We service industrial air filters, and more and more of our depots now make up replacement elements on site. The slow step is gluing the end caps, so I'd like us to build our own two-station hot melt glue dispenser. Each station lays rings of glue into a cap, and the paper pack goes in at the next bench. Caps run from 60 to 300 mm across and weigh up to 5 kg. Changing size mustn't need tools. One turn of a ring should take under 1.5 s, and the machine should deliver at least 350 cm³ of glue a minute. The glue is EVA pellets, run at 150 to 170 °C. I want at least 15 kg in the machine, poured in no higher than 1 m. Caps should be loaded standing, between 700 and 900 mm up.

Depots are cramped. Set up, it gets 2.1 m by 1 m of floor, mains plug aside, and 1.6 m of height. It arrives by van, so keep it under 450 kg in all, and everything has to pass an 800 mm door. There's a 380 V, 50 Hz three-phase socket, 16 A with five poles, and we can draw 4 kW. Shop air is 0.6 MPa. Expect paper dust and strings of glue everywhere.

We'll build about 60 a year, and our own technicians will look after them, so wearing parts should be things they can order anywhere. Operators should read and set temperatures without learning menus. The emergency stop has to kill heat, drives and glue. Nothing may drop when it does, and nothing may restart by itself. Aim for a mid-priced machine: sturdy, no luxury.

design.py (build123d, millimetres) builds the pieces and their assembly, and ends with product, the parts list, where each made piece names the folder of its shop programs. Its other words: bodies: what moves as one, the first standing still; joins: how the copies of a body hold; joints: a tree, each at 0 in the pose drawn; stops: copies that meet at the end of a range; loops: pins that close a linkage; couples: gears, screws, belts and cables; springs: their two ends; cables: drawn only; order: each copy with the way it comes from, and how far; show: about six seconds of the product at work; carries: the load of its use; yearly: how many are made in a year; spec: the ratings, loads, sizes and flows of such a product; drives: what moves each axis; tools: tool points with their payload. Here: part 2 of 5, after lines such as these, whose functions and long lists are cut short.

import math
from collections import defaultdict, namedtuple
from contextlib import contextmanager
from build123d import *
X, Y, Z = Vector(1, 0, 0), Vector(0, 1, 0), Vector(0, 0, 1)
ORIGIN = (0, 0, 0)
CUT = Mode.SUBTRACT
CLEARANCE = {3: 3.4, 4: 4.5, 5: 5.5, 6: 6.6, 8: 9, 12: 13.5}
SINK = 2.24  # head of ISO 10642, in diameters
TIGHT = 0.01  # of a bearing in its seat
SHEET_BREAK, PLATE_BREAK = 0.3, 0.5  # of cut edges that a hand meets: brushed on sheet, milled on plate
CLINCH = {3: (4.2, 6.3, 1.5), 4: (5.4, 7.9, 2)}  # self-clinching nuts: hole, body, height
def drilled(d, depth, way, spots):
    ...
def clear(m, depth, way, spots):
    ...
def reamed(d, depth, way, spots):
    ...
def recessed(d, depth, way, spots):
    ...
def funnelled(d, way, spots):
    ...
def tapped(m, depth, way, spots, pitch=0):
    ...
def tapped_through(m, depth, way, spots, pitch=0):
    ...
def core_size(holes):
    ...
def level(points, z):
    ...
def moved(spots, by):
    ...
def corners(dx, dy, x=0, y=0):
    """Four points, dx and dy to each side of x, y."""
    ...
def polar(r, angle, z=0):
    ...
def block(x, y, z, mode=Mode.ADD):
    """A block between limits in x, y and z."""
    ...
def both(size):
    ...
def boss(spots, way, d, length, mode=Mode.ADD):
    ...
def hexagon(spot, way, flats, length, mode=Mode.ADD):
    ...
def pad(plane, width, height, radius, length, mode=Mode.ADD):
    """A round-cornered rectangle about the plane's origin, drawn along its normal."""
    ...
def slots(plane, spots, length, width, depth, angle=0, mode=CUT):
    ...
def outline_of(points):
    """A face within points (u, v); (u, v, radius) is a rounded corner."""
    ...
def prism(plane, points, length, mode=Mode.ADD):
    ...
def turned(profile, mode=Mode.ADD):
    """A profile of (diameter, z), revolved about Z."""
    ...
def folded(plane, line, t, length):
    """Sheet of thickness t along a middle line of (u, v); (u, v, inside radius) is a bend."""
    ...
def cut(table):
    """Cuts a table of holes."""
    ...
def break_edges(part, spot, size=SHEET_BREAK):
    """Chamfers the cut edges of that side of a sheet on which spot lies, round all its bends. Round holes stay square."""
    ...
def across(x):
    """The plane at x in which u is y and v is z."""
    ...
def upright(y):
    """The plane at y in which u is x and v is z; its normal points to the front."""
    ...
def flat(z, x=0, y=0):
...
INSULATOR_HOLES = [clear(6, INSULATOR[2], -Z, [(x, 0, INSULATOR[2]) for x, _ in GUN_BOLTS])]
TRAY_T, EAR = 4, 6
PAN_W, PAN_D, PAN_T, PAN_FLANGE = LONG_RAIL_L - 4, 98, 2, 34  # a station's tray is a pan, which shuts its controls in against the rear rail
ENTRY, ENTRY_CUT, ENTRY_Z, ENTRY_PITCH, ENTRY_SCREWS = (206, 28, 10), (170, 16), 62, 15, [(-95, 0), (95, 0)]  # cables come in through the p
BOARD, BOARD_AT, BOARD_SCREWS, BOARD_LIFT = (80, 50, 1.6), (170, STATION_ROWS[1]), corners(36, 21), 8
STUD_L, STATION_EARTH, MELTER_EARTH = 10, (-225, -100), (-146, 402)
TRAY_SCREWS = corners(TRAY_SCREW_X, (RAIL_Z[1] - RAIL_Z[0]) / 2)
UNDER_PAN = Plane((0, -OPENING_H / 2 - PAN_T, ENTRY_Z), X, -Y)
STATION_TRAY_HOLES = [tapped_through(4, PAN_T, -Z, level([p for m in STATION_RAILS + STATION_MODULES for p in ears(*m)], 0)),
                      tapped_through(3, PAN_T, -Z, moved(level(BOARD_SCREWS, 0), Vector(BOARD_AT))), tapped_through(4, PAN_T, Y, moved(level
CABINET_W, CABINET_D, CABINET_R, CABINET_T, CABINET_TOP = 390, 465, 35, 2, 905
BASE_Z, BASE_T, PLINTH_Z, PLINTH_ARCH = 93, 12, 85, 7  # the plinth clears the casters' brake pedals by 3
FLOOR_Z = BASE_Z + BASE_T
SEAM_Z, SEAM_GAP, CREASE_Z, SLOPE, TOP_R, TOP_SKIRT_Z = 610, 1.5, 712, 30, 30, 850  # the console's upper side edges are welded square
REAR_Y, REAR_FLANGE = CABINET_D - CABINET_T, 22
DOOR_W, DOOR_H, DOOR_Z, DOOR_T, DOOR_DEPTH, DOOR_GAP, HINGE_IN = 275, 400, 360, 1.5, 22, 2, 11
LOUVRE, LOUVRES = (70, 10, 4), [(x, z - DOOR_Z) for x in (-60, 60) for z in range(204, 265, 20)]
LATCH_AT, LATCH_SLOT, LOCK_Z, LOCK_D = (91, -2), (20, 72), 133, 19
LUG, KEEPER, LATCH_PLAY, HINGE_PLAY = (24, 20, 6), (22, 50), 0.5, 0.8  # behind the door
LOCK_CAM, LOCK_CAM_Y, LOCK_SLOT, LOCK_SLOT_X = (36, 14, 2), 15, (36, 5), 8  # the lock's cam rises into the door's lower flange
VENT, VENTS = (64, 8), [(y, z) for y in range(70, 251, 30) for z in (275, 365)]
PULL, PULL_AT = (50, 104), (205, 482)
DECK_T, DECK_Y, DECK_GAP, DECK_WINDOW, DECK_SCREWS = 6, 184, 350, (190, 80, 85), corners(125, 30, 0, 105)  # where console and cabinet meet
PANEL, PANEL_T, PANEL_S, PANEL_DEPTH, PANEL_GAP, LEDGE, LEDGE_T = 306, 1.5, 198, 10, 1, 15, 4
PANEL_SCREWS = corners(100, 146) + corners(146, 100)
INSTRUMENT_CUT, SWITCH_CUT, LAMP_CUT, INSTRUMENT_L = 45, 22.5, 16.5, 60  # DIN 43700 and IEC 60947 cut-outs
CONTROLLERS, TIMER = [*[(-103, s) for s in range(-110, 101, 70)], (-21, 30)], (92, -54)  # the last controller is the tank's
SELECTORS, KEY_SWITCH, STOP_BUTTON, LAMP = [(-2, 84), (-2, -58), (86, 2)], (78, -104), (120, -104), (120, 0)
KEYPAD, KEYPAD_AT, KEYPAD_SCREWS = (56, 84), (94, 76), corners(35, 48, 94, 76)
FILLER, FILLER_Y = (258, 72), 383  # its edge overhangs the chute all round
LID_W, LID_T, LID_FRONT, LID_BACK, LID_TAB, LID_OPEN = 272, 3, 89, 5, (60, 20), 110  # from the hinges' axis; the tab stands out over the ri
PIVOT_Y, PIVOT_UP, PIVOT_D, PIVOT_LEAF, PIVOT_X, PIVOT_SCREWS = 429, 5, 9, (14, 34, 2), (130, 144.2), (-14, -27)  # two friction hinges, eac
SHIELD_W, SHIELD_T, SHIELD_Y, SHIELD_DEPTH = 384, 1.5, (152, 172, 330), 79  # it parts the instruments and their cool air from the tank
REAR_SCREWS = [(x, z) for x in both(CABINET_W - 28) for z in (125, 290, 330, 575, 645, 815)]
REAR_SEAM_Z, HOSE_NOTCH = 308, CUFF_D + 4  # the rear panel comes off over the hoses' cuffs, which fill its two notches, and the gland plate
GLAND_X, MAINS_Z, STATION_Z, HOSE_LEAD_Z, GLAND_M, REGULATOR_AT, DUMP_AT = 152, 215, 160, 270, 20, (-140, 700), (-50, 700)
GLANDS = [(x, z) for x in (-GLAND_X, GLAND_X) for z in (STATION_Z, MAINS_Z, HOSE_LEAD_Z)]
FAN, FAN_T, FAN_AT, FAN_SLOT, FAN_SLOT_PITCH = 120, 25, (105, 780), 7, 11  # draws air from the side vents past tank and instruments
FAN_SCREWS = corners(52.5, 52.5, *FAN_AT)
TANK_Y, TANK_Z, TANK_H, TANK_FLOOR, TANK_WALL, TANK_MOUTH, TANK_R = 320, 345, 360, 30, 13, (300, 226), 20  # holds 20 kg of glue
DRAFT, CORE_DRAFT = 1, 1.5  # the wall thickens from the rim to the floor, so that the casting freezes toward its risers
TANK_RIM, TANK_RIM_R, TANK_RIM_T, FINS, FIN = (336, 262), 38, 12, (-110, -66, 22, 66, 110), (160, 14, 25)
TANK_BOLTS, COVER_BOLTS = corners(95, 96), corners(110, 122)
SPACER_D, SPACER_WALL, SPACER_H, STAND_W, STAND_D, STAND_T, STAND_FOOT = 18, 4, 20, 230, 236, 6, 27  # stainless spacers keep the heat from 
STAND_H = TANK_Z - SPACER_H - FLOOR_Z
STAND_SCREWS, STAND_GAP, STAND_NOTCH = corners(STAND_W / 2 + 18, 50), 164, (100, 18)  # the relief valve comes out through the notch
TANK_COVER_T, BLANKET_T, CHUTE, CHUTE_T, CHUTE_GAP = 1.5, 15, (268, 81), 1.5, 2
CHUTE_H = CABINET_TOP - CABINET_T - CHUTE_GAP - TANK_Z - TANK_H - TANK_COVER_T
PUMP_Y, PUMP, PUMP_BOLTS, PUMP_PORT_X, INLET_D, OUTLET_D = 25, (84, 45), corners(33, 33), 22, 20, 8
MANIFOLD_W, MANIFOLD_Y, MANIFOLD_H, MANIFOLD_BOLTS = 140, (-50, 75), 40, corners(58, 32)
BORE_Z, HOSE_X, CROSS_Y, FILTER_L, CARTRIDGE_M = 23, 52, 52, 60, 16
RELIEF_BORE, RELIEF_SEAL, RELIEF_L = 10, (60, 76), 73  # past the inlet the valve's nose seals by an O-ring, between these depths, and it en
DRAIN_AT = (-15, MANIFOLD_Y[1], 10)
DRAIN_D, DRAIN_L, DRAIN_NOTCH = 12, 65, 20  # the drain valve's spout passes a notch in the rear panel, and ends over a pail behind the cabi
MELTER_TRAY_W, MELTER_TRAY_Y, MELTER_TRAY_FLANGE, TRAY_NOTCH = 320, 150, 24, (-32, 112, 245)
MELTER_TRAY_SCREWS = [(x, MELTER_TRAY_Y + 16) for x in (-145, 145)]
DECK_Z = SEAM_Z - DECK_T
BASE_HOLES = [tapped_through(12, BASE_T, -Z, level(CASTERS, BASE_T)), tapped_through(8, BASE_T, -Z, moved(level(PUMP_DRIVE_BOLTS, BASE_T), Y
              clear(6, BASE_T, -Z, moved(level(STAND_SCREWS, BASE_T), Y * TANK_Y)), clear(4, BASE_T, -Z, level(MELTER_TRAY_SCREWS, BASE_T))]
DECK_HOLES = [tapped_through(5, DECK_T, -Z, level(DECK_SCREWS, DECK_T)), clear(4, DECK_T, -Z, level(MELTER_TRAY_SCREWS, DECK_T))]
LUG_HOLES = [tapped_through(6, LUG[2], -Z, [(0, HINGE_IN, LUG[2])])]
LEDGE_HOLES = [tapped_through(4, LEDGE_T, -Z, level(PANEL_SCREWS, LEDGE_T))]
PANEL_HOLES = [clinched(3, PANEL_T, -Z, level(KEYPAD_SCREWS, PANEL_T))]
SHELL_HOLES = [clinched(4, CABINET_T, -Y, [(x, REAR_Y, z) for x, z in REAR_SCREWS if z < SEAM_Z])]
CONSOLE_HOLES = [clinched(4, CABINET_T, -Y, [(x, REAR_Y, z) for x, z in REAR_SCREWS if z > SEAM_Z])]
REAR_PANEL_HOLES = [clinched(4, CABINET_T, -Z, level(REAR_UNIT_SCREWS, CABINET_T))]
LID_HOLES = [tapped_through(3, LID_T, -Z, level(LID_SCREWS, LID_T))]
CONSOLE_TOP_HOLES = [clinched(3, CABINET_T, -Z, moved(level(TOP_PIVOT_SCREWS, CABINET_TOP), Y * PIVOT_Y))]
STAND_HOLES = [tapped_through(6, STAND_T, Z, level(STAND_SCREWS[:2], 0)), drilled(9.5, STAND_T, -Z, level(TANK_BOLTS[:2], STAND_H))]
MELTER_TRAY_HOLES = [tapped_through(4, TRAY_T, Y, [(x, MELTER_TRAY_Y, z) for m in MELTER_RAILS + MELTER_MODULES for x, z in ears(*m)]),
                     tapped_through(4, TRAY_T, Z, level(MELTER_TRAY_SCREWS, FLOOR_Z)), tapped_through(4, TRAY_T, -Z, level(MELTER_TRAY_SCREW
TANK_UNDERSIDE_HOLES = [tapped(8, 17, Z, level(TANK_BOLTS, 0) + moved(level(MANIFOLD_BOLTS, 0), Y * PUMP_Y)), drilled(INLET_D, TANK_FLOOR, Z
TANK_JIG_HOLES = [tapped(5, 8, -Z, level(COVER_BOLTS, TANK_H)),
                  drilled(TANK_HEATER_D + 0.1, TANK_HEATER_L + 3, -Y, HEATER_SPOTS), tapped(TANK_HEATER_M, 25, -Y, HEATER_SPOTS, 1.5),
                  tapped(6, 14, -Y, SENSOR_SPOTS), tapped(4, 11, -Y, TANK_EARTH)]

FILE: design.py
PUMP_PORTS = [(-PUMP_PORT_X, 0), (PUMP_PORT_X, 0)]
FILTER_PORT = [(PUMP_PORT_X, MANIFOLD_Y[1], BORE_Z)]  # the filter's open nose seats on the step in its bore, so all glue passes its mesh
RELIEF_PORT = [(-MANIFOLD_W / 2, 0, BORE_Z)]
MANIFOLD_HOLES = [drilled(INLET_D, MANIFOLD_H, Z, level(PUMP_PORTS[:1], 0)), recessed(24.2, 1.6, Z, level(PUMP_PORTS[:1], 0)), recessed(24.2, 1.6, -Z, level(PUMP_PORTS[:1], MANIFOLD_H)),
                  drilled(OUTLET_D, BORE_Z, Z, level(PUMP_PORTS[1:], 0)), recessed(11.2, RING_SEAT, Z, level(PUMP_PORTS[1:], 0)),
                  clear(8, MANIFOLD_H, Z, level(MANIFOLD_BOLTS, 0)), tapped(6, 12, Z, level(PUMP_BOLTS, 0)),
                  recessed(OUTLET_D, MANIFOLD_Y[1] + 5, -Y, FILTER_PORT), recessed(13, FILTER_L, -Y, FILTER_PORT), tapped(CARTRIDGE_M, 18.5, -Y, FILTER_PORT, 1.5),
                  drilled(8, MANIFOLD_Y[1] - CROSS_Y, -Y, [(x, MANIFOLD_Y[1], BORE_Z) for x in (-HOSE_X, HOSE_X)]),
                  tapped(PORT_M, PORT_THREAD, -Y, [(x, MANIFOLD_Y[1], BORE_Z) for x in (-HOSE_X, HOSE_X)], PORT_PITCH),
                  *[h for s in (-1, 1) for spots in [[(s * MANIFOLD_W / 2, CROSS_Y, BORE_Z)]] for h in (drilled(7, MANIFOLD_W / 2 + 1, X * -s, spots), tapped(8, 10, X * -s, spots, 1))],
                  drilled(8, MANIFOLD_W / 2 + PUMP_PORT_X, X, RELIEF_PORT), reamed(RELIEF_BORE, RELIEF_SEAL[1], X, RELIEF_PORT), recessed(RELIEF_BORE + 3, RELIEF_SEAL[0], X, RELIEF_PORT),
                  funnelled(RELIEF_BORE, X, moved(RELIEF_PORT, X * RELIEF_SEAL[0])),
                  tapped(CARTRIDGE_M, 18.5, X, RELIEF_PORT, 1.5), drilled(8, MANIFOLD_Y[1] - 3, -Y, [DRAIN_AT]), tapped(PORT_M, PORT_THREAD, -Y, [DRAIN_AT], PORT_PITCH)]


# ================================================================ table and gantry
def tube(plane, width, height, length):
    pad(plane, width, height, TUBE_R, length)
    with BuildSketch(plane) as inside:
        Rectangle(width - 2 * TUBE_WALL, height - 2 * TUBE_WALL)
    extrude(inside.sketch, length, dir=plane.z_dir, mode=CUT)


def make_leg():
    with BuildPart() as leg:
        tube(Plane.XY, TUBE, TUBE, LEG_L)
    return leg.part


def make_long_rail():
    with BuildPart() as rail:
        tube(across(-LONG_RAIL_L / 2), TUBE, TUBE, LONG_RAIL_L)
        cut(LONG_RAIL_HOLES)
    return rail.part


def make_side_rail():
    with BuildPart() as rail:
        tube(across(-SIDE_RAIL_L / 2), TUBE, TUBE, SIDE_RAIL_L)
        cut(SIDE_RAIL_HOLES)
    return rail.part


def make_leg_plate():
    with BuildPart() as plate:
        pad(Plane.XY, TUBE, TUBE, TUBE_R, LEG_PLATE_T)
        cut(LEG_PLATE_HOLES)
    return plate.part


def make_skirt_tab():
    with BuildPart() as tab:
        prism(Plane.XY, [(0, 0), (TAB, 0), (TAB, 5), (5, TAB), (0, TAB)], TAB_T)
        cut(TAB_HOLES)
    return tab.part


def skirt_screws(opening):
    return corners(opening / 2 - TAB_HOLE, OPENING_H / 2 - TAB_HOLE)


def skirt_sheet(opening):
    pad(Plane.XY, opening - 2 * SKIRT_GAP, OPENING_H - 2 * SKIRT_GAP, 2, SKIRT_T)
    boss(level(skirt_screws(opening), 0), Z, 6, SKIRT_T, CUT)


def make_long_skirt():
    with BuildPart() as skirt:
        skirt_sheet(LONG_RAIL_L)
        break_edges(skirt.part, (0, 0, SKIRT_T))
    return skirt.part


def make_side_skirt():
    with BuildPart() as skirt:
        skirt_sheet(SIDE_RAIL_L)
        break_edges(skirt.part, (0, 0, SKIRT_T))
    return skirt.part


def make_switch_skirt():
    with BuildPart() as skirt:
        skirt_sheet(SIDE_RAIL_L)
        boss([(*START_AT, 0)], Z, SWITCH_CUT, SKIRT_T, CUT)
        break_edges(skirt.part, (0, 0, SKIRT_T))
    return skirt.part


def make_top_plate():
    with BuildPart() as plate:
        pad(flat(0, TABLE_W / 2, TABLE_D / 2), TABLE_W, TABLE_D, TUBE_R, TOP_T)
        boss([(AXIS_X, AXIS_Y, 0)], Z, HOUSING_D + 0.4, TOP_T, CUT)
        for z in (0, TOP_T):
            break_edges(plate.part, (TABLE_W / 4, TABLE_D / 2, z), PLATE_BREAK)
        cut(TOP_PLATE_HOLES)
    return plate.part


def make_setting_block():
    with BuildPart() as gauge:
        block(both(GAUGE_W), both(GAUGE_W), (0, GAUGE_H))
    return gauge.part


def make_post():
    with BuildPart() as post:
        tube(Plane.XY, POST_W, POST_D, POST_L)
        cut(POST_HOLES)
    return post.part


def make_post_foot():
    with BuildPart() as bar:
        pad(Plane.XY, POST_FOOT_L, POST_FOOT_W, TUBE_R, POST_FOOT_T)
        cut(POST_FOOT_HOLES)
    return bar.part


def make_post_cap():
    with BuildPart() as cap:
        pad(Plane.XY, POST_W, POST_D, TUBE_R, POST_CAP_T)
        cut(POST_CAP_HOLES)
    return cap.part


PAN_BACK = (PAN_W - 4 * PAN_T, OPENING_H - 2 * PAN_T)  # the flat between its bends
PAN_X, PAN_Y, PAN_RIM = (PAN_W - PAN_T) / 2, (OPENING_H + PAN_T) / 2, PAN_D - PAN_T / 2
PAN_LINE = [(-PAN_Y - PAN_FLANGE, PAN_RIM), (-PAN_Y, PAN_RIM, PAN_T), (-PAN_Y, -PAN_T / 2, PAN_T), (PAN_Y, -PAN_T / 2, PAN_T), (PAN_Y, PAN_RIM, PAN_T), (PAN_Y + PAN_FLANGE, PAN_RIM)]
PAN_SIDES = [(-PAN_X, PAN_D), (-PAN_X, -PAN_T / 2, PAN_T), (PAN_X, -PAN_T / 2, PAN_T), (PAN_X, PAN_D)]


def make_station_tray(brushed=True):
    with BuildPart() as tray:
        folded(across(-PAN_BACK[0] / 2), PAN_LINE, PAN_T, PAN_BACK[0])
        folded(upright(PAN_BACK[1] / 2), PAN_SIDES, PAN_T, PAN_BACK[1])
        boss(level(TRAY_SCREWS, PAN_D), -Z, 7, PAN_T, CUT)
        pad(UNDER_PAN.offset(-PAN_T), *ENTRY_CUT, 3, PAN_T, CUT)
        cut(STATION_TRAY_HOLES)
        if brushed:
            break_edges(tray.part, (0, 0, -PAN_T))
    return tray.part


def make_valve_board():
    with BuildPart() as board:
        block(both(BOARD[0]), both(BOARD[1]), (0, BOARD[2]))
        boss(level(BOARD_SCREWS, 0), Z, 3.2, BOARD[2], CUT)
    return board.part


# ================================================================ turntable
HOUSING_OUTSIDE = [(HOUSING_D - 2, -HOUSING_DOWN), (HOUSING_D, 1 - HOUSING_DOWN), (HOUSING_D, -HOUSING_FLANGE_T), (HOUSING_FLANGE_D - 2, -HOUSING_FLANGE_T), (HOUSING_FLANGE_D, 1 - HOUSING_FLANGE_T),
                   (HOUSING_FLANGE_D, -1), (HOUSING_FLANGE_D - 2, 0), (HOUSING_D, 0), (HOUSING_D, HOUSING_UP - 1), (HOUSING_D - 2, HOUSING_UP)]
HOUSING_SEAT = BEARING_D - TIGHT
HOUSING_INSIDE = [(BEARING_D + 2, -HOUSING_DOWN), (HOUSING_SEAT, 1 - HOUSING_DOWN), (HOUSING_SEAT, BEARING_W - HOUSING_DOWN), (HOUSING_BORE, BEARING_W - HOUSING_DOWN),
                  (HOUSING_BORE, HOUSING_UP - BEARING_W), (HOUSING_SEAT, HOUSING_UP - BEARING_W), (HOUSING_SEAT, HOUSING_UP - 1), (BEARING_D + 2, HOUSING_UP)]
SPINDLE_OUTSIDE = [(DRIVE_D - 2, -SPINDLE_DOWN), (DRIVE_D - 0.02, 1 - SPINDLE_DOWN), (DRIVE_D - 0.02, -SPINDLE_THREAD_END), (BEARING_BORE - 2, -SPINDLE_THREAD_END), (BEARING_BORE, 1 - SPINDLE_THREAD_END),
                   (BEARING_BORE, -SPINDLE_SEAT_L), (BEARING_BORE + TIGHT, -SPINDLE_SEAT_L), (BEARING_BORE + TIGHT, 0), (COLLAR_D, 0), (COLLAR_D, COLLAR_T), (BEARING_BORE - 0.03, COLLAR_T), (BEARING_BORE - 0.03, SPINDLE_UP - 1), (BEARING_BORE - 2, SPINDLE_UP)]
HUB_OUTSIDE = [(HUB_JOURNAL - 1, 0), (HUB_JOURNAL - 0.08, 0.5), (HUB_JOURNAL - 0.08, RING_T + 0.2), (HUB_NECK - 2, RING_T + 0.2), (HUB_NECK - 2, HUB_H - HUB_FLANGE_T), (HUB_FLANGE_D, HUB_H - HUB_FLANGE_T),
               (HUB_FLANGE_D, HUB_H), (PILOT_D - 0.08, HUB_H), (PILOT_D - 0.08, HUB_H + PILOT_H - 0.5), (PILOT_D - 1, HUB_H + PILOT_H)]
HUB_INSIDE = [(BEARING_BORE + 2, 0), (BEARING_BORE, 1), (BEARING_BORE, HUB_H + PILOT_H)]
HUB_KEYWAY = BEARING_BORE / 2 + 3.3
PILLAR_OUTSIDE = [(PILLAR_D - 1, 0), (PILLAR_D, 0.5), (PILLAR_D, PILLAR_L - 0.5), (PILLAR_D - 1, PILLAR_L)]


def solid(outside):
    """A turned outline, closed to the axis."""
    return [(0, outside[0][1]), *outside, (0, outside[-1][1])]


def key_seat(key, shaft, z, height, mode):
    """A round-ended key, or its seat, on the +X side of a shaft."""
    width, _, length, depth = key
    slots(across(shaft / 2 - depth), [(0, z)], length, width, height, 90, mode)


def make_bearing_housing():
    with BuildPart() as housing:
        turned(HOUSING_OUTSIDE + HOUSING_INSIDE[::-1])
        cut(HOUSING_HOLES)
    return housing.part


def make_spindle():
    with BuildPart() as spindle:
        turned(solid(SPINDLE_OUTSIDE))
        key_seat(HUB_KEY, BEARING_BORE, HUB_KEY_Z, HUB_KEY[1], CUT)
        key_seat(DRIVE_KEY, DRIVE_D, DRIVE_KEY_Z, DRIVE_KEY[1], CUT)
        cut(SPINDLE_HOLES)
    return spindle.part


def make_slinger():
    with BuildPart() as disc:
        boss([ORIGIN], Z, SLINGER_D, SLINGER_T)
        boss([ORIGIN], Z, BEARING_BORE + 0.5, SLINGER_T, CUT)
    return disc.part


def make_hub():
    with BuildPart() as hub:
        turned(HUB_OUTSIDE + HUB_INSIDE[::-1])
        block((0, HUB_KEYWAY), both(HUB_KEY[0]), (0, HUB_H + PILOT_H), CUT)
        cut(HUB_HOLES)
    return hub.part


def make_pillar():
    with BuildPart() as pillar:
        turned(solid(PILLAR_OUTSIDE))
        cut(PILLAR_HOLES)
    return pillar.part


def make_motor_plate():
    with BuildPart() as plate:
        pad(Plane.XY, MOTOR_PLATE, MOTOR_PLATE, 14, MOTOR_PLATE_T)
        boss(level(PILLARS + GEARMOTOR_BOLTS, 0), Z, CLEARANCE[8], MOTOR_PLATE_T, CUT)
        boss([ORIGIN], Z, 34.4, MOTOR_PLATE_T, CUT)
        cut(MOTOR_PLATE_HOLES)
    return plate.part


GUARD_X, GUARD_Y = (MOTOR_PLATE + GUARD_T) / 2, (MOTOR_PLATE + GUARD_T + 1) / 2
GUARD_LINE = [(GUARD_GAP / 2, -GUARD_Y), (GUARD_X, -GUARD_Y, GUARD_T), (GUARD_X, GUARD_Y, GUARD_T), (GUARD_GAP / 2, GUARD_Y)]


def make_coupling_guard():
    with BuildPart() as guard:
        folded(flat(GUARD_Z[0]), GUARD_LINE, GUARD_T, GUARD_Z[1] - GUARD_Z[0])
        boss(GUARD_SCREWS[1], X, CLEARANCE[4], GUARD_T, CUT)
    return guard.part


def make_platter():
    with BuildPart() as platter:
        boss([ORIGIN], Z, PLATTER_D, PLATTER_T)
        with BuildSketch():
            with PolarLocations(sum(SLOT_R) / 2, len(JAW_ANGLES)):
                SlotOverall(SLOT_R[1] - SLOT_R[0], SLOT_W)
        extrude(amount=PLATTER_T, mode=CUT)
        for z in (0, PLATTER_T):
            break_edges(platter.part, (0, 0, z), PLATE_BREAK)
        boss([ORIGIN], Z, PILOT_D, PILOT_H + 0.3, CUT)
        cut(PLATTER_HOLES + PILOT_LEAD_IN)
    return platter.part


JAW_OUTLINE = [(0, 0), (JAW_L, 0), (JAW_L, JAW_FOOT_H), (JAW_STEPS * JAW_STEP, JAW_FOOT_H),
               *[(JAW_STEP * (k - i), JAW_RISE * k) for k in range(JAW_STEPS, 0, -1) for i in (0, 1)]]


def make_jaw():
    with BuildPart() as jaw:
        prism(upright(JAW_W / 2), JAW_OUTLINE, JAW_W)
        cut(JAW_HOLES)
    return jaw.part


def make_jaw_slide():
    with BuildPart() as slide:
        block((SLIDE_FROM, SLIDE_TO), both(SLIDE_W), (0, SLIDE_FLANGE))
        slots(flat(SLIDE_FLANGE), [((SLIDE_FROM + SLIDE_TO) / 2, 0)], SLIDE_TO - SLIDE_FROM, SLOT_W - SLIDE_PLAY, SLIDE_H - SLIDE_FLANGE, mode=Mode.ADD)
        cut(JAW_SLIDE_HOLES)
    return slide.part


def make_jaw_nut():
    with BuildPart() as nut:
        block(both(JAW_NUT_L), both(SLIDE_W), (0, JAW_NUT_FLANGE))
        slots(flat(JAW_NUT_FLANGE), [(0, 0)], JAW_NUT_L, SLOT_W - SLIDE_PLAY, JAW_NUT_H - JAW_NUT_FLANGE, mode=Mode.ADD)
        cut(JAW_NUT_HOLES)
    return nut.part


def make_chuck_ring():
    with BuildPart() as ring:
        with BuildSketch():
            Circle(RING_D / 2)
            with PolarLocations(RING_ARM / 2, len(JAW_ANGLES)):
                SlotCenterToCenter(RING_ARM, RING_ARM_W)
            Circle(HUB_JOURNAL / 2, mode=CUT)
        extrude(amount=RING_T)
        cut(RING_HOLES + RING_LEAD_IN)
    return ring.part


def make_chuck_link():
    with BuildPart() as link:
        slots(Plane.XY, [(LINK_L / 2, 0)], LINK_L + LINK_W, LINK_W, LINK_T, mode=Mode.ADD)
        cut(LINK_HOLES)
    return link.part


# ================================================================ slide
def make_end_housing():
    with BuildPart() as housing:
        block(END_X, END_Y, both(END_H))
        chamfer(housing.edges().filter_by(Axis.X).group_by(Axis.Y)[0], 2)
        pad(across(POCKET_END), POCKET_W, POCKET_H, POCKET_R, END_X[1] - POCKET_END, CUT)
        cut(END_HOUSING_HOLES)
    return housing.part


def make_buffer():
    with BuildPart() as buffer:
        front, back, outer, inner = END_Y[0], ROD_Y - ROD_D, END_H / 2, BEAM / 2 + 0.5
        prism(Plane.XY, [(front, -outer, 3), (back, -outer), (back, -inner), (BEAM_Y[0] - 0.5, -inner), (BEAM_Y[0] - 0.5, inner), (back, inner), (back, outer), (front, outer, 3)], BUFFER_T)
    return buffer.part


def beam_section():
    with BuildSketch() as section:
        add(outline_of(BEAM_OUTLINE))
        with Locations((BEAM_HOLLOW[2], 0)):
            RectangleRounded(*BEAM_HOLLOW[:2], 2, mode=CUT)
        with Locations(*[(ROD_Y, z) for z in both(BEAM)]):
            Circle(ROD_D / 2, mode=CUT)
        with Locations((TIE_Y, -TIE_Z), (TIE_Y, TIE_Z)):
            Circle(core_size(BEAM_PORTS[0]) / 2, mode=CUT)
    return section.sketch


def make_beam():
    with BuildPart() as beam:
        extrude(Plane.YZ * beam_section(), BEAM_L, dir=X)
        cut(BEAM_HOLES)
    return beam.part


def shaft_outside(driven):
    d, groove, (collar_d, collar_t), (tip_d, tip_z) = SHAFT_D - 0.02, -SHAFT_SHOULDER - END_PLAY, SHAFT_COLLAR, SHAFT_TIP
    root, width = CLIP_GROOVE
    tip = [(tip_d, SHAFT_SHOULDER + collar_t), (tip_d, tip_z - 0.5), (tip_d - 1, tip_z)] if driven else []
    return [(d - 1, -SHAFT_END), (d, 0.5 - SHAFT_END), (d, groove - width), (root, groove - width), (root, groove), (d, groove), (d, SHAFT_SHOULDER),
            (collar_d, SHAFT_SHOULDER), (collar_d, SHAFT_SHOULDER + collar_t), *tip]


def pulley_shaft(driven):
    with BuildPart() as shaft:
        turned(solid(shaft_outside(driven)))
        block((SHAFT_D / 2 - SHAFT_FLAT, SHAFT_D), both(SHAFT_D), both(SHAFT_FLAT_L), CUT)
    return shaft.part


def make_drive_shaft():
    return pulley_shaft(True)


def make_idler_shaft():
    return pulley_shaft(False)


BELL_NOTCH_R = 4.5


def make_coupling_housing():
    with BuildPart() as bell:
        block(both(MOTOR), both(MOTOR), (0, BELL_H))
        for x, y in corners(1, 1):
            window = Plane((x * (BELL_RIB + MOTOR) / 2, y * BELL_SIDE_RIB / 2, sum(BELL_WINDOW) / 2), x_dir=X, z_dir=Y * y)
            pad(window, MOTOR, BELL_WINDOW[1] - BELL_WINDOW[0], BELL_NOTCH_R, MOTOR, CUT)
        boss([ORIGIN], Z, BELL_BORE, BELL_H, CUT)
        cut(BELL_HOLES)
    return bell.part

def make_carriage():
    with BuildPart() as carriage:
        block(both(CARRIAGE_L), CARRIAGE_Y, both(CARRIAGE_H))
        block(both(CARRIAGE_L), (CARRIAGE_SLOT_Y, CARRIAGE_Y[1]), both(CARRIAGE_SLOT), CUT)
        for width, depth, z, start, end in TENSION_GROOVES:
            slots(upright(CARRIAGE_SLOT_Y), [((start + end) / 2, z)], end - start + width, width, depth)
        cut(CARRIAGE_HOLES + JACK_HOLES)
    return carriage.part


CAP_OUTLINE = [(CAP_Y[0], -CARRIAGE_H / 2, 6), (CAP_Y[1], -CARRIAGE_H / 2, 6), (CAP_Y[1], -CAP_NOTCH / 2), (CARRIAGE_SLOT_Y, -CAP_NOTCH / 2, 4.5), (CARRIAGE_SLOT_Y, CAP_NOTCH / 2, 4.5),
               (CAP_Y[1], CAP_NOTCH / 2), (CAP_Y[1], CARRIAGE_H / 2, 6), (CAP_Y[0], CARRIAGE_H / 2, 6)]


def make_carriage_cap():
    with BuildPart() as cap:
        prism(Plane.XY, CAP_OUTLINE, CAP_T)
        cut(CAP_HOLES)
    return cap.part


def make_belt_pad():
    with BuildPart() as plate:
        pad(Plane.XY, CLAMP_L, CLAMP_H, 3, CLAMP_T)
        cut(PAD_HOLES)
    return plate.part


def make_tension_block():
    length, width, height = TENSION_LUG
    with BuildPart() as slider:
        block(both(CLAMP_L), both(CLAMP_H), (0, CLAMP_T))
        block((0, length), both(width - TENSION_PLAY), (-height, 0))
        cut(PAD_HOLES + TENSION_HOLES)
    return slider.part


# ================================================================ lift and gun
SLEEVE_OUTSIDE = [(SLEEVE_D - 1, 0), (SLEEVE_D, 0.5), (SLEEVE_D, SLEEVE_L - 0.5), (SLEEVE_D - 1, SLEEVE_L)]


def make_stop_sleeve():
    with BuildPart() as sleeve:
        turned(solid(SLEEVE_OUTSIDE))
        cut(SLEEVE_HOLES)
    return sleeve.part


BRACKET_OUTLINE = [(s * x / 2, y) for s in (-1, 1) for x, y in list(zip((BRACKET_NOSE, BRACKET_W, BRACKET_W), BRACKET_Y))[::s]]


def make_gun_bracket():
    with BuildPart() as bracket:
        prism(Plane.XY, BRACKET_OUTLINE, BRACKET_T)
        cut(BRACKET_HOLES)
    return bracket.part


def make_insulator():
    with BuildPart() as plate:
        block(both(INSULATOR[0]), both(INSULATOR[1]), (0, INSULATOR[2]))
        cut(INSULATOR_HOLES)
    return plate.part


GUN_OUTLINE = [(GUN_LEFT, GUN_Z[0]), (-GUN_LEFT, GUN_Z[0]), (-GUN_LEFT, GUN_Z[1] - GUN_BEVEL[1]), (-GUN_LEFT - GUN_BEVEL[0], GUN_Z[1]),
               (GUN_LEFT + GUN_BEVEL[0], GUN_Z[1]), (GUN_LEFT, GUN_Z[1] - GUN_BEVEL[1])]


def make_gun_body():
    with BuildPart() as body:
        prism(upright(GUN_D), GUN_OUTLINE, GUN_D)
        pad(Plane((GUN_LEFT, *WIRING_AT), x_dir=Y, z_dir=X), *WIRING[:2], 4.5, WIRING[2], CUT)
        slots(flat(SPOT_FACE_Z), [SPOT_FACE_AT], *SPOT_FACE, GUN_Z[1] - SPOT_FACE_Z)
        cut(GUN_BODY_HOLES)
    return body.part


def make_gun_cover():
    with BuildPart() as cover:
        pad(flat(0, GUN_D / 2, COVER_Z), *COVER[:2], 4, COVER[2])
        boss([(PORT_Y, PORT_Z, 0)], Z, 22.5, COVER[2], CUT)
        cut(COVER_HOLES)
    return cover.part


def make_valve_module():
    with BuildPart() as module:
        block(both(MODULE_W), (-MODULE_D, 0), (0, MODULE_H))
        block(both(MODULE_W), (-MODULE_D, MODULE_BAND[1] - MODULE_D), [MODULE_SCREWS[0][1] + z for z in both(MODULE_BAND[0])], CUT)
        cut(MODULE_HOLES)
    return module.part


def make_air_cap():
    with BuildPart() as cap:
        block(both(MODULE_W), (-MODULE_D, 0), (0, AIR_CAP_H))
        boss(NEEDLE_SEAT, Z, AIR_BOSS_D, AIR_CAP_TOP)
        cut(AIR_CAP_HOLES)
    return cap.part


def groove(d, root, z, width):
    return [(d, z - width / 2), (root, z - width / 2), (root, z + width / 2), (d, z + width / 2)]


SEAT_PROFILE = [(SEAT_D, 0), (SEAT_OUTSIDE + SEAT_TIGHT, 0), (SEAT_OUTSIDE + SEAT_TIGHT, SEAT_H - 0.5), (SEAT_OUTSIDE + SEAT_TIGHT - 1, SEAT_H), (SEAT_D, SEAT_H)]
NEEDLE_D, NEEDLE_TIP, NEEDLE_M, NEEDLE_RELIEF, NEEDLE_END = STEM_D - 0.04, 3, 3, (2.3, 1.2), PISTON_Z + 6
NEEDLE_OUTSIDE = [*[(d, SEAT_H + (d - SEAT_D) / 2) for d in (NEEDLE_TIP, NEEDLE_D)], *[p for z in STEM_RINGS for p in groove(NEEDLE_D, 3, z, 1.6)], (NEEDLE_D, PISTON_Z),
                  (NEEDLE_RELIEF[0], PISTON_Z), (NEEDLE_RELIEF[0], PISTON_Z + NEEDLE_RELIEF[1]), (NEEDLE_M, PISTON_Z + NEEDLE_RELIEF[1]), (NEEDLE_M, NEEDLE_END - 0.3), (NEEDLE_M - 0.6, NEEDLE_END)]
PISTON_D = PISTON_BORE - 0.2
PISTON_OUTSIDE = [(PISTON_D - 0.8, 0), (PISTON_D, 0.4), *groove(PISTON_D, 18.8, PISTON_RING_Z, 2.4), (PISTON_D, PISTON_H - 0.4), (PISTON_D - 0.8, PISTON_H)]
PISTON_HOLES = [tapped_through(NEEDLE_M, PISTON_H - PISTON_CUP, -Z, [(0, 0, PISTON_H - PISTON_CUP)]), recessed(SPRING_POCKET[0], PISTON_CUP, -Z, [(0, 0, PISTON_H)])]


def make_seat():
    with BuildPart() as seat:
        turned(SEAT_PROFILE)
    return seat.part


def make_needle():
    with BuildPart() as needle:
        turned(solid(NEEDLE_OUTSIDE))
    return needle.part


def make_piston():
    with BuildPart() as piston:
        turned(solid(PISTON_OUTSIDE))
        cut(PISTON_HOLES)
    return piston.part


def make_needle_spring():
    with BuildPart() as spring:
        boss([ORIGIN], Z, SPRING_D, SPRING_L)
        boss([ORIGIN], Z, SPRING_D - 2 * SPRING_WIRE, SPRING_L, CUT)
    return spring.part


def make_nozzle_bar():
    with BuildPart() as bar:
        block(BAR_X, BAR_Y, (-BAR_H, 0))
        slots(upright(BAR_Y[0] + GALLERY_DEPTH), [(OUTLETS[-1] / 2, GALLERY_Z)], OUTLETS[-1] + GALLERY_W, GALLERY_W, GALLERY_DEPTH)
        for x in OUTLETS:
            block((x - OUTLET_W / 2, x + OUTLET_W / 2), (BAR_Y[0], BAR_Y[0] + OUTLET_DEPTH), (-BAR_H, GALLERY_Z), CUT)
        cut(BAR_HOLES)
    return bar.part


def make_nozzle_lip():
    with BuildPart() as lip:
        block(BAR_X, (-BAR_H, 0), (0, LIP_T))
        cut(LIP_HOLES)
    return lip.part


def make_air_pipe():
    with BuildPart() as pipe:
        boss([ORIGIN], Z, PIPE_D, PIPE_L)
        boss([ORIGIN], Z, PIPE_D - 2, PIPE_L, CUT)
    return pipe.part


# ================================================================ melter cabinet
SIDE_X = (CABINET_W - CABINET_T) / 2  # middle of the side walls
WRAP_LINE = [(CABINET_W / -2 + REAR_FLANGE, REAR_Y - CABINET_T / 2), (-SIDE_X, REAR_Y - CABINET_T / 2, CABINET_T), (-SIDE_X, CABINET_T / 2, CABINET_R - CABINET_T),
             (SIDE_X, CABINET_T / 2, CABINET_R - CABINET_T), (SIDE_X, REAR_Y - CABINET_T / 2, CABINET_T), (CABINET_W / 2 - REAR_FLANGE, REAR_Y - CABINET_T / 2)]
PLINTH_LINE = [(-SIDE_X - CABINET_T, CABINET_D), (-SIDE_X - CABINET_T, -CABINET_T / 2, CABINET_R), (SIDE_X + CABINET_T, -CABINET_T / 2, CABINET_R), (SIDE_X + CABINET_T, CABINET_D)]
RISE = math.tan(math.radians(SLOPE))
SLOPE_PLANE = Plane((0, 0, CREASE_Z), x_dir=X, z_dir=(0, -math.sin(math.radians(SLOPE)), math.cos(math.radians(SLOPE))))  # the console's outer face
UNDER_CREASE = CREASE_Z - CABINET_T / math.cos(math.radians(SLOPE))  # where the top's underside meets the front
TOP_START = SLOPE_PLANE.from_local_coords((0, 0, -CABINET_T / 2))
TOP_LINE = [(TOP_START.Y, TOP_START.Z), (TOP_START.Y + (CABINET_TOP - CABINET_T / 2 - TOP_START.Z) / RISE, CABINET_TOP - CABINET_T / 2, TOP_R - CABINET_T),
            (CABINET_D - CABINET_T / 2, CABINET_TOP - CABINET_T / 2, TOP_R - CABINET_T), (CABINET_D - CABINET_T / 2, TOP_SKIRT_Z)]
CONSOLE_Z, CONSOLE_FLANGE_TOP = SEAM_Z + SEAM_GAP / 2, TOP_SKIRT_Z - 10
CONSOLE_SIDE = [(0, UNDER_CREASE), ((CABINET_TOP - CABINET_T - UNDER_CREASE) / RISE, CABINET_TOP - CABINET_T, TOP_R - CABINET_T), (REAR_Y, CABINET_TOP - CABINET_T, TOP_R - CABINET_T), (REAR_Y, CONSOLE_FLANGE_TOP)]
FLANGE_RELIEF = 6
FRONT_ARCH, SIDE_ARCH = (-110, 110), (110, 360)


def arch(span):
    return [(span[0], PLINTH_Z), (span[0] + 30, PLINTH_Z + PLINTH_ARCH, 40), (span[1] - 30, PLINTH_Z + PLINTH_ARCH, 40), (span[1], PLINTH_Z)]


def plan(inset, back):
    """The cabinet's outline, inset, with its round front corners."""
    x = CABINET_W / 2 - inset
    return [(x, back), (x, inset, CABINET_R - inset), (-x, inset, CABINET_R - inset), (-x, back)]


def make_base_plate():
    with BuildPart() as base:
        prism(Plane.XY, plan(0, CABINET_D), BASE_T)
        for z in (0, BASE_T):
            break_edges(base.part, (0, CABINET_D / 2, z))
        cut(BASE_HOLES)
    return base.part


def make_plinth(brushed=True):
    with BuildPart() as plinth:
        folded(flat(PLINTH_Z), PLINTH_LINE, CABINET_T, FLOOR_Z - PLINTH_Z)
        prism(upright(0), arch(FRONT_ARCH), CABINET_T, CUT)
        prism(across(-CABINET_W), arch(SIDE_ARCH), 2 * CABINET_W, CUT)
        if brushed:
            for y in (0, -CABINET_T):
                break_edges(plinth.part, (0, y, FLOOR_Z - 1))
    return plinth.part


def make_cabinet_shell(brushed=True):
    with BuildPart() as shell:
        folded(flat(FLOOR_Z), WRAP_LINE, CABINET_T, SEAM_Z - SEAM_GAP / 2 - FLOOR_Z)
        pad(Plane((0, CABINET_T, DOOR_Z), x_dir=X, z_dir=-Y), DOOR_W + 2 * DOOR_GAP, DOOR_H + 2 * DOOR_GAP, 2, CABINET_T, CUT)
        boss([(0, 0, LOCK_Z)], Y, LOCK_D + 0.4, CABINET_T, CUT)
        slots(across(-CABINET_W), VENTS, *VENT, 2 * CABINET_W, 90)
        pad(Plane((-CABINET_W, *PULL_AT), x_dir=Y, z_dir=X), *PULL, 4, 2 * CABINET_W, CUT)
        cut(SHELL_HOLES)
        if brushed:
            break_edges(shell.part, (0, 0, DECK_Z))
    return shell.part


def deck_plate():
    back = REAR_Y - 3 * CABINET_T
    prism(Plane.XY, plan(CABINET_T, back) + [(-DECK_GAP / 2, back), (-DECK_GAP / 2, DECK_Y, 6), (DECK_GAP / 2, DECK_Y, 6), (DECK_GAP / 2, back)], DECK_T)
    pad(flat(0, 0, DECK_WINDOW[2]), *DECK_WINDOW[:2], 15, DECK_T, CUT)


def make_deck():
    with BuildPart() as deck:
        deck_plate()
        cut(DECK_HOLES)
    return deck.part


def make_console_floor():
    with BuildPart() as floor:
        deck_plate()
        boss(level(DECK_SCREWS, 0), Z, 6, DECK_T, CUT)
        boss(level(MELTER_TRAY_SCREWS, 0), Z, 10, DECK_T, CUT)
    return floor.part


def corner_height(angle):
    """Height of the console wall's edge, that far round a front corner."""
    return UNDER_CREASE + CABINET_R * (1 - math.cos(math.radians(angle))) * RISE


def make_console_wall(brushed=True):
    with BuildPart() as wall:
        folded(flat(CONSOLE_Z), WRAP_LINE, CABINET_T, CABINET_TOP - CONSOLE_Z)
        over, straight = CABINET_TOP + 10, CABINET_W / 2 - CABINET_R
        block(both(2 * straight), (-1, CABINET_R), (UNDER_CREASE, over), CUT)
        prism(across(-CABINET_W), [(CABINET_R, over), (CABINET_R, corner_height(90)), *CONSOLE_SIDE[1:], (CABINET_D + 10, CONSOLE_FLANGE_TOP), (CABINET_D + 10, over)], 2 * CABINET_W, CUT)
        block(both(CABINET_W + 2), (REAR_Y - FLANGE_RELIEF, CABINET_D), (CONSOLE_FLANGE_TOP, over), CUT)
        for side in (-1, 1):  # round each corner the edge climbs, square to the sheet
            cuts = [Plane((side * straight, CABINET_R, 0), x_dir=polar(1, side * a - 90), z_dir=polar(1, side * a - 180)) *
                    outline_of([(CABINET_R - 8, corner_height(a)), (CABINET_R + 6, corner_height(a)), (CABINET_R + 6, over), (CABINET_R - 8, over)]) for a in range(0, 91, 10)]
            loft(cuts, mode=CUT)
        cut(CONSOLE_HOLES)
        if brushed:
            break_edges(wall.part, (0, 0, CONSOLE_Z + 1))
    return wall.part


WINDOW = PANEL + 2 * PANEL_GAP  # between the flanges that frame the panel
WINDOW_CUT, WINDOW_FLANGE = WINDOW + 4 * CABINET_T, WINDOW - 16
PANEL_PLANE = Plane(SLOPE_PLANE.from_local_coords((0, PANEL_S, 0)), x_dir=X, z_dir=SLOPE_PLANE.z_dir)
TOP_CORNER = (CABINET_R, CABINET_R / math.cos(math.radians(SLOPE)))


def make_console_top(brushed=True):
    with BuildPart() as top:
        folded(across(-CABINET_W / 2), TOP_LINE, CABINET_T, CABINET_W)
        with BuildSketch(SLOPE_PLANE):
            with Locations(*[(x, TOP_CORNER[1] / 2) for x in both(CABINET_W - CABINET_R)]):
                Rectangle(*TOP_CORNER)
            with Locations(*[(x, TOP_CORNER[1]) for x in both(CABINET_W - 2 * CABINET_R)]):
                Ellipse(*TOP_CORNER, mode=CUT)
        extrude(amount=-CABINET_T, mode=CUT)
        pad(flat(CABINET_TOP - CABINET_T, 0, FILLER_Y), *FILLER, 6, CABINET_T, CUT)
        if brushed:
            break_edges(top.part, (0, PIVOT_Y, CABINET_TOP))
        with BuildSketch(PANEL_PLANE):
            Rectangle(WINDOW_CUT, WINDOW_CUT)
        extrude(amount=-CABINET_T, mode=CUT)
        for angle in range(0, 360, 90):
            section = Plane(PANEL_PLANE.location * Rot(0, 0, angle) * upright(WINDOW_FLANGE / 2).location)
            folded(section, [(WINDOW_CUT / 2 + 1, -CABINET_T / 2), ((WINDOW + CABINET_T) / 2, -CABINET_T / 2, CABINET_T), ((WINDOW + CABINET_T) / 2, -PANEL_DEPTH)], CABINET_T, WINDOW_FLANGE)
        cut(CONSOLE_TOP_HOLES)
    return top.part


def make_panel_ledge():
    with BuildPart() as ledge:
        pad(Plane.XY, WINDOW + 10, WINDOW + 10, 4, LEDGE_T)
        pad(Plane.XY, WINDOW - 2 * LEDGE, WINDOW - 2 * LEDGE, 4, LEDGE_T, CUT)
        cut(LEDGE_HOLES)
    return ledge.part


def make_control_panel():
    with BuildPart() as panel:
        with BuildSketch():
            RectangleRounded(PANEL, PANEL, 2)
            with Locations(*CONTROLLERS, TIMER):
                Rectangle(INSTRUMENT_CUT, INSTRUMENT_CUT, mode=CUT)
            with Locations(KEYPAD_AT):
                Rectangle(*KEYPAD, mode=CUT)
            with Locations(*SELECTORS, KEY_SWITCH, STOP_BUTTON):
                Circle(SWITCH_CUT / 2, mode=CUT)
            with Locations(LAMP):
                Circle(LAMP_CUT / 2, mode=CUT)
            with Locations(*PANEL_SCREWS):
                Circle(CLEARANCE[4] / 2, mode=CUT)
        extrude(amount=PANEL_T)
        cut(PANEL_HOLES)
    return panel.part


def make_lid():
    half = [(LID_W / 2, -LID_BACK, 3), (LID_W / 2, -LID_FRONT, 5), (LID_TAB[0] / 2, -LID_FRONT, 5), (LID_TAB[0] / 2, -LID_FRONT - LID_TAB[1], 8)]
    with BuildPart() as lid:
        prism(Plane.XY, half + [(-x, y, r) for x, y, r in half[::-1]], LID_T)
        cut(LID_HOLES)
    return lid.part


SHIELD_FOOT, SHIELD_START = SEAM_Z + DECK_T + SHIELD_T / 2, CREASE_Z - SHIELD_DEPTH / math.cos(math.radians(SLOPE))
SHIELD_LINE = [(SHIELD_Y[0], SHIELD_FOOT), (SHIELD_Y[1], SHIELD_FOOT, SHIELD_T), (SHIELD_Y[1], SHIELD_START + SHIELD_Y[1] * RISE, SHIELD_T), (SHIELD_Y[2], SHIELD_START + SHIELD_Y[2] * RISE)]


def make_heat_shield():
    with BuildPart() as shield:
        folded(across(-SHIELD_W / 2), SHIELD_LINE, SHIELD_T, SHIELD_W)
    return shield.part


def rear_sheet(low, high):
    pad(flat(0, 0, (low + high) / 2), CABINET_W, high - low - 2, 3, CABINET_T)
    boss(level([spot for spot in REAR_SCREWS if low < spot[1] < high], 0), Z, 5.5, CABINET_T, CUT)


def make_gland_plate():
    with BuildPart() as plate:
        rear_sheet(FLOOR_Z, REAR_SEAM_Z)
        boss(level(GLANDS, 0), Z, GLAND_M + 0.5, CABINET_T, CUT)
        for z in (0, CABINET_T):
            break_edges(plate.part, (0, MAINS_Z, z))
    return plate.part


def make_rear_panel():
    with BuildPart() as panel:
        rear_sheet(REAR_SEAM_Z, TOP_SKIRT_Z)
        slots(flat(0, 0, TANK_Z - MANIFOLD_H + BORE_Z - HOSE_NOTCH), [(-HOSE_X, 0), (HOSE_X, 0)], 3 * HOSE_NOTCH, HOSE_NOTCH, CABINET_T, 90)
        slots(flat(0, 0, TANK_Z - MANIFOLD_H + DRAIN_AT[2] - DRAIN_NOTCH), [(-DRAIN_AT[0], 0)], 3 * DRAIN_NOTCH, DRAIN_NOTCH, CABINET_T, 90)
        for x in range(-4 * FAN_SLOT_PITCH, 5 * FAN_SLOT_PITCH, FAN_SLOT_PITCH):
            slots(flat(0, *FAN_AT), [(x, 0)], round(2 * math.sqrt((FAN / 2 - 4)**2 - x**2)), FAN_SLOT, CABINET_T, 90)
        boss(level(FAN_SCREWS, 0), Z, CLEARANCE[4], CABINET_T, CUT)
        cut(REAR_PANEL_HOLES)
        for z in (0, CABINET_T):
            break_edges(panel.part, (0, SEAM_Z, z))
    return panel.part


HINGE_X = HINGE_IN - DOOR_W / 2
DOOR_EDGE = 2 * DOOR_T  # a flange's bend takes this much of the face
DOOR_HOLES = [drilled(PIN_D + 0.3, DOOR_T, Y * -s, [(HINGE_X, s * DOOR_H / 2, -HINGE_IN)]) for s in (-1, 1)]


def louvre_hood(x, y, z, mode):
    """A hood that opens downward, standing on z."""
    length, width, height = LOUVRE
    with BuildSketch(flat(z, x, y)) as foot:
        Rectangle(length, width)
    with BuildSketch(flat(z + height, x, y - width / 2 + 0.01)) as ridge:
        Rectangle(length - 2 * height, 0.02)
    loft([foot.sketch, ridge.sketch], ruled=True, mode=mode)


def make_door():
    with BuildPart() as door:
        for angle, half, length in ((0, DOOR_W / 2, DOOR_H - 2 * DOOR_EDGE), (90, DOOR_H / 2, DOOR_W - 2 * DOOR_EDGE)):
            wall = half - DOOR_T / 2
            folded(Plane(Rot(0, 0, angle) * upright(length / 2).location), [(-wall, -DOOR_DEPTH), (-wall, -DOOR_T / 2, DOOR_T), (wall, -DOOR_T / 2, DOOR_T), (wall, -DOOR_DEPTH)], DOOR_T, length)
        for x, y in LOUVRES:
            louvre_hood(x, y, 0, Mode.ADD)
            louvre_hood(x, y, -DOOR_T, CUT)
        block(*[(c - s / 2, c + s / 2) for c, s in zip(LATCH_AT, LATCH_SLOT)], (-DOOR_T, 0), CUT)
        block([LOCK_SLOT_X + x for x in both(LOCK_SLOT[0])], (-DOOR_H / 2, DOOR_T - DOOR_H / 2), [z - LOCK_CAM_Y for z in both(LOCK_SLOT[1])], CUT)
        cut(DOOR_HOLES)
    return door.part


def make_hinge_lug():
    with BuildPart() as lug:
        prism(Plane.XY, [(-LUG[0] / 2, CABINET_T), (LUG[0] / 2, CABINET_T), (LUG[0] / 2, CABINET_T + LUG[1], 6), (-LUG[0] / 2, CABINET_T + LUG[1], 6)], LUG[2])
        cut(LUG_HOLES)
    return lug.part


KEEPER_X = DOOR_W / 2 + 8
KEEPER_LINE = [(KEEPER_X, CABINET_T), (KEEPER_X, DOOR_DEPTH + CABINET_T / 2, CABINET_T), (KEEPER_X - KEEPER[0], DOOR_DEPTH + CABINET_T / 2)]


def make_door_keeper():
    with BuildPart() as keeper:
        folded(flat(-KEEPER[1] / 2), KEEPER_LINE, CABINET_T, KEEPER[1])
    return keeper.part


# ================================================================ melter inside
TRAY_WEB, TRAY_TIP = MELTER_TRAY_Y + TRAY_T / 2, MELTER_TRAY_Y + MELTER_TRAY_FLANGE
TRAY_LINE = [(TRAY_TIP, FLOOR_Z + TRAY_T / 2), (TRAY_WEB, FLOOR_Z + TRAY_T / 2, TRAY_T), (TRAY_WEB, DECK_Z - TRAY_T / 2, TRAY_T), (TRAY_TIP, DECK_Z - TRAY_T / 2)]
STAND_X = (STAND_W - STAND_T) / 2
STAND_LINE = [(-STAND_W / 2 - STAND_FOOT, STAND_T / 2), (-STAND_X, STAND_T / 2, STAND_T), (-STAND_X, STAND_H - STAND_T / 2, STAND_T), (-STAND_GAP / 2, STAND_H - STAND_T / 2)]
CHUTE_X, CHUTE_Y = (CHUTE[0] - CHUTE_T) / 2, (CHUTE[1] - CHUTE_T) / 2
CHUTE_LINE = [(-CHUTE_X, CHUTE[1] / 2 - CHUTE_T), (-CHUTE_X, -CHUTE_Y, CHUTE_T), (CHUTE_X, -CHUTE_Y, CHUTE_T), (CHUTE_X, CHUTE[1] / 2 - CHUTE_T)]


def make_melter_tray():
    with BuildPart() as tray:
        folded(across(-MELTER_TRAY_W / 2), TRAY_LINE, TRAY_T, MELTER_TRAY_W)
        block(TRAY_NOTCH[:2], (MELTER_TRAY_Y, TRAY_TIP), (FLOOR_Z, TRAY_NOTCH[2]), CUT)
        cut(MELTER_TRAY_HOLES)
    return tray.part


def make_tank_stand():
    with BuildPart() as stand:
        folded(upright(STAND_D / 2), STAND_LINE, STAND_T, STAND_D)
        block((-STAND_W, 0), both(STAND_NOTCH[0]), (STAND_H - STAND_NOTCH[1], STAND_H), CUT)
        cut(STAND_HOLES)
    return stand.part


def make_tank_spacer():
    with BuildPart() as spacer:
        boss([ORIGIN], Z, SPACER_D, SPACER_H)
        boss([ORIGIN], Z, SPACER_D - 2 * SPACER_WALL, SPACER_H, CUT)
    return spacer.part


def drafted(size, radius, top, bottom, mode=Mode.ADD, x=0, draft=DRAFT):
    """A round-cornered block, of this size at top, that narrows downward by the draft."""
    less = (top - bottom) * math.tan(math.radians(draft))
    sections = []
    for z, step in ((top, 0), (bottom, less)):
        with BuildSketch(flat(z, x)) as section:
            RectangleRounded(size[0] - 2 * step, size[1] - 2 * step, radius - step)
        sections.append(section.sketch)
    loft(sections, ruled=True, mode=mode)


def tank_outside(stock=0):
    """As cast, with stock under the floor."""
    with BuildPart() as outside:
        drafted([size + 2 * TANK_WALL for size in TANK_MOUTH], TANK_R + TANK_WALL, TANK_H, -stock)
        drafted(TANK_RIM, TANK_RIM_R, TANK_H, TANK_H - TANK_RIM_T)
        fillet(outside.faces().filter_by(Plane.XY).sort_by(Axis.Z)[1].inner_wires()[0].edges(), 3)
    return outside.part


def tank_hollow():
    with BuildPart() as hollow:
        drafted(TANK_MOUTH, TANK_R, TANK_H, TANK_FLOOR, draft=CORE_DRAFT)
        for x in FINS:  # the melt grid
            with BuildSketch(flat(TANK_FLOOR, x)):
                SlotOverall(*FIN[:2], rotation=90)
            extrude(amount=FIN[2], taper=6, mode=CUT)
        fillet(hollow.edges().group_by(Axis.Z)[0], 4)
    return hollow.part

def make_tank():
    with BuildPart() as tank:
        add(tank_outside())
        add(tank_hollow(), mode=CUT)
        cut(TANK_UNDERSIDE_HOLES + TANK_JIG_HOLES)
    return tank.part


def make_tank_cover():
    with BuildPart() as cover:
        pad(Plane.XY, *TANK_RIM, TANK_RIM_R, TANK_COVER_T)
        pad(flat(0, 0, FILLER_Y - TANK_Y), CHUTE[0] - 8, CHUTE[1] - 8, 3, TANK_COVER_T, CUT)
        boss(level(COVER_BOLTS, 0), Z, 6, TANK_COVER_T, CUT)
    return cover.part


def make_chute():
    with BuildPart() as chute:
        folded(Plane.XY, CHUTE_LINE, CHUTE_T, CHUTE_H)
    return chute.part


def make_chute_back():
    with BuildPart() as back:
        block(both(CHUTE[0]), (0, CHUTE_H), (0, CHUTE_T))
    return back.part


def make_manifold():
    with BuildPart() as manifold:
        block(both(MANIFOLD_W), MANIFOLD_Y, (0, MANIFOLD_H))
        cut(MANIFOLD_HOLES)
    return manifold.part


# ================================================================ standard parts
HEADS = {3: (5.5, 2.5), 4: (7, 3), 5: (8.5, 4), 6: (10, 5), 8: (13, 6)}  # ISO 4762: head, key
NUTS = {4: (7, 3.2), 8: (13, 6.8), 16: (24, 8)}  # flats, height
INSERTS = {4: (6.6, 5.6, 5), 8: (12.2, 10.4, 9.2)}  # ISO 10511: the collar's foot and top, whole height


def shank(m, length):
    return [(0, -length), (0.8 * m, -length), (m, 0.1 * m - length)]


def make_cap_screw(m, length):
    head, key = HEADS[m]
    with BuildPart() as screw:
        turned([*shank(m, length), (m, 0), (head, 0), (head, 0.9 * m), (0.9 * head, m), (0, m)])
        hexagon((0, 0, m), -Z, key, 0.55 * m, CUT)
    return screw.part


def make_countersunk_screw(m, length):
    with BuildPart() as screw:
        turned([*shank(m, length), (m, (1 - SINK) * m / 2), (SINK * m, 0), (0, 0)])
        hexagon(ORIGIN, -Z, 0.63 * m, 0.44 * m, CUT)
    return screw.part


def make_button_screw(m, length):
    with BuildPart() as screw:
        turned([*shank(m, length), (m, 0), (1.9 * m, 0), (1.9 * m, 0.08 * m), (1.72 * m, 0.22 * m), (1.3 * m, 0.43 * m), (0.78 * m, 0.55 * m), (0, 0.55 * m)])
        hexagon((0, 0, 0.55 * m), -Z, 0.6 * m, 0.33 * m, CUT)
    return screw.part


def make_set_screw(m, length):
    with BuildPart() as screw:
        turned([*shank(m, length), (m, 0), (0, 0)])
        hexagon(ORIGIN, -Z, m / 2, 0.5 * m, CUT)
    return screw.part


def make_shoulder_screw():
    with BuildPart() as screw:
        turned([*shank(6, PIN_L + 8), (6, -PIN_L), (PIN_D - 0.04, -PIN_L), (PIN_D - 0.04, 0), (13, 0), (13, 5), (12, 5.5), (0, 5.5)])
        hexagon((0, 0, 5.5), -Z, 4, 3, CUT)
    return screw.part


def make_nut(m, flats=0, height=0):
    flats, height = NUTS.get(m) or (flats, height)
    with BuildPart() as nut:
        hexagon(ORIGIN, Z, flats, height)
        turned([(m, 0), (flats, 0), (1.2 * flats, 0.07 * flats), (1.2 * flats, height - 0.07 * flats), (flats, height), (m, height)], Mode.INTERSECT)
    return nut.part


def make_locking_nut(m):
    (_, height), (foot, top, whole) = NUTS[m], INSERTS[m]
    with BuildPart() as nut:
        add(make_nut(m))
        turned([(m, height), (foot, height), (top, whole), (m, whole)])
    return nut.part


def make_sleeve_nut():
    d, height = SLEEVE_NUT
    with BuildPart() as nut:
        turned([(LIFT_ROD_D, 0), (SLEEVE_D, 0), (SLEEVE_D, 4), (d - 1, 4), (d, 4.5), (d, height - 0.5), (d - 1, height), (LIFT_ROD_D, height)])
        with PolarLocations(d / 2 + 1.5, 12):
            Cylinder(4, 2 * height, mode=CUT)
    return nut.part


def make_clinch_nut(m):
    hole, body, height = CLINCH[m]
    with BuildPart() as nut:
        turned([(m, -0.9), (hole, -0.9), (hole, 0), (body, 0), (body, height), (m, height)])
    return nut.part


def make_earth_stud():
    """A weld stud, with the earth wire's tag under its nut."""
    with BuildPart() as stud:
        turned([(0, 0), (5.5, 0), (5.5, 1), (9, 1), (9, 3), (4, 3), (4, STUD_L), (0, STUD_L)])
        hexagon((0, 0, 3), Z, *NUTS[4])
    return stud.part


def make_cable_saddle():
    with BuildPart() as saddle:
        slots(Plane.XY, [(0, 0)], SADDLE_SCREWS[1][0] - SADDLE_SCREWS[0][0] + 12, 12, SADDLE_T, mode=Mode.ADD)
        for d, mode in ((SUPPLY_D + 2 * SADDLE_T, Mode.ADD), (SUPPLY_D, CUT)):
            boss([(0, -6, SUPPLY_D / 2)], Y, d, 12, mode)
            block(both(d), (-6, 6), (-SADDLE_T, SUPPLY_D / 2), mode)
        block(both(2 * SUPPLY_D), (-6, 6), (-SADDLE_T, 0), CUT)
        boss(level(SADDLE_SCREWS, 0), Z, CLEARANCE[5], SADDLE_T, CUT)
    return saddle.part


def make_ring(bore, outside, height):
    with BuildPart() as ring:
        turned([(bore, 0), (outside, 0), (outside, height), (bore, height)])
    return ring.part


def make_o_ring(bore, cord):
    with BuildPart() as ring:
        Torus((bore + cord) / 2, cord / 2)
    return ring.part


def make_circlip():
    with BuildPart() as clip:
        with BuildSketch():
            Circle(6.5)
            with Locations((6, -2), (6, 2)):
                Circle(1.8)
                Circle(0.75, mode=CUT)
            Circle(CLIP_GROOVE[0] / 2, mode=CUT)
            with Locations((6, 0)):
                Rectangle(6, 1, mode=CUT)
        extrude(amount=1)
    return clip.part


def make_bearing_plug():
    (d, height), wall = BEARING_PLUG, 1.2
    with BuildPart() as plug:
        turned([(0, 0), (d + 0.08, 0), (d + 0.08, 1 - height), (d - 1, -height), (d - 2 * wall, -height), (d - 2 * wall, -wall), (0, -wall)])
    return plug.part


def make_key(key):
    with BuildPart() as piece:
        key_seat(key, 2 * key[3], 0, key[1], Mode.ADD)
    return piece.part


def make_spindle_locknut():
    with BuildPart() as nut:
        turned([(25, 0), (32, 0), (38, 2), (38, LOCKNUT_H), (25, LOCKNUT_H)])  # KMK5
        with PolarLocations(19, 4):
            Box(4, 5, 2 * LOCKNUT_H, mode=CUT)
    return nut.part
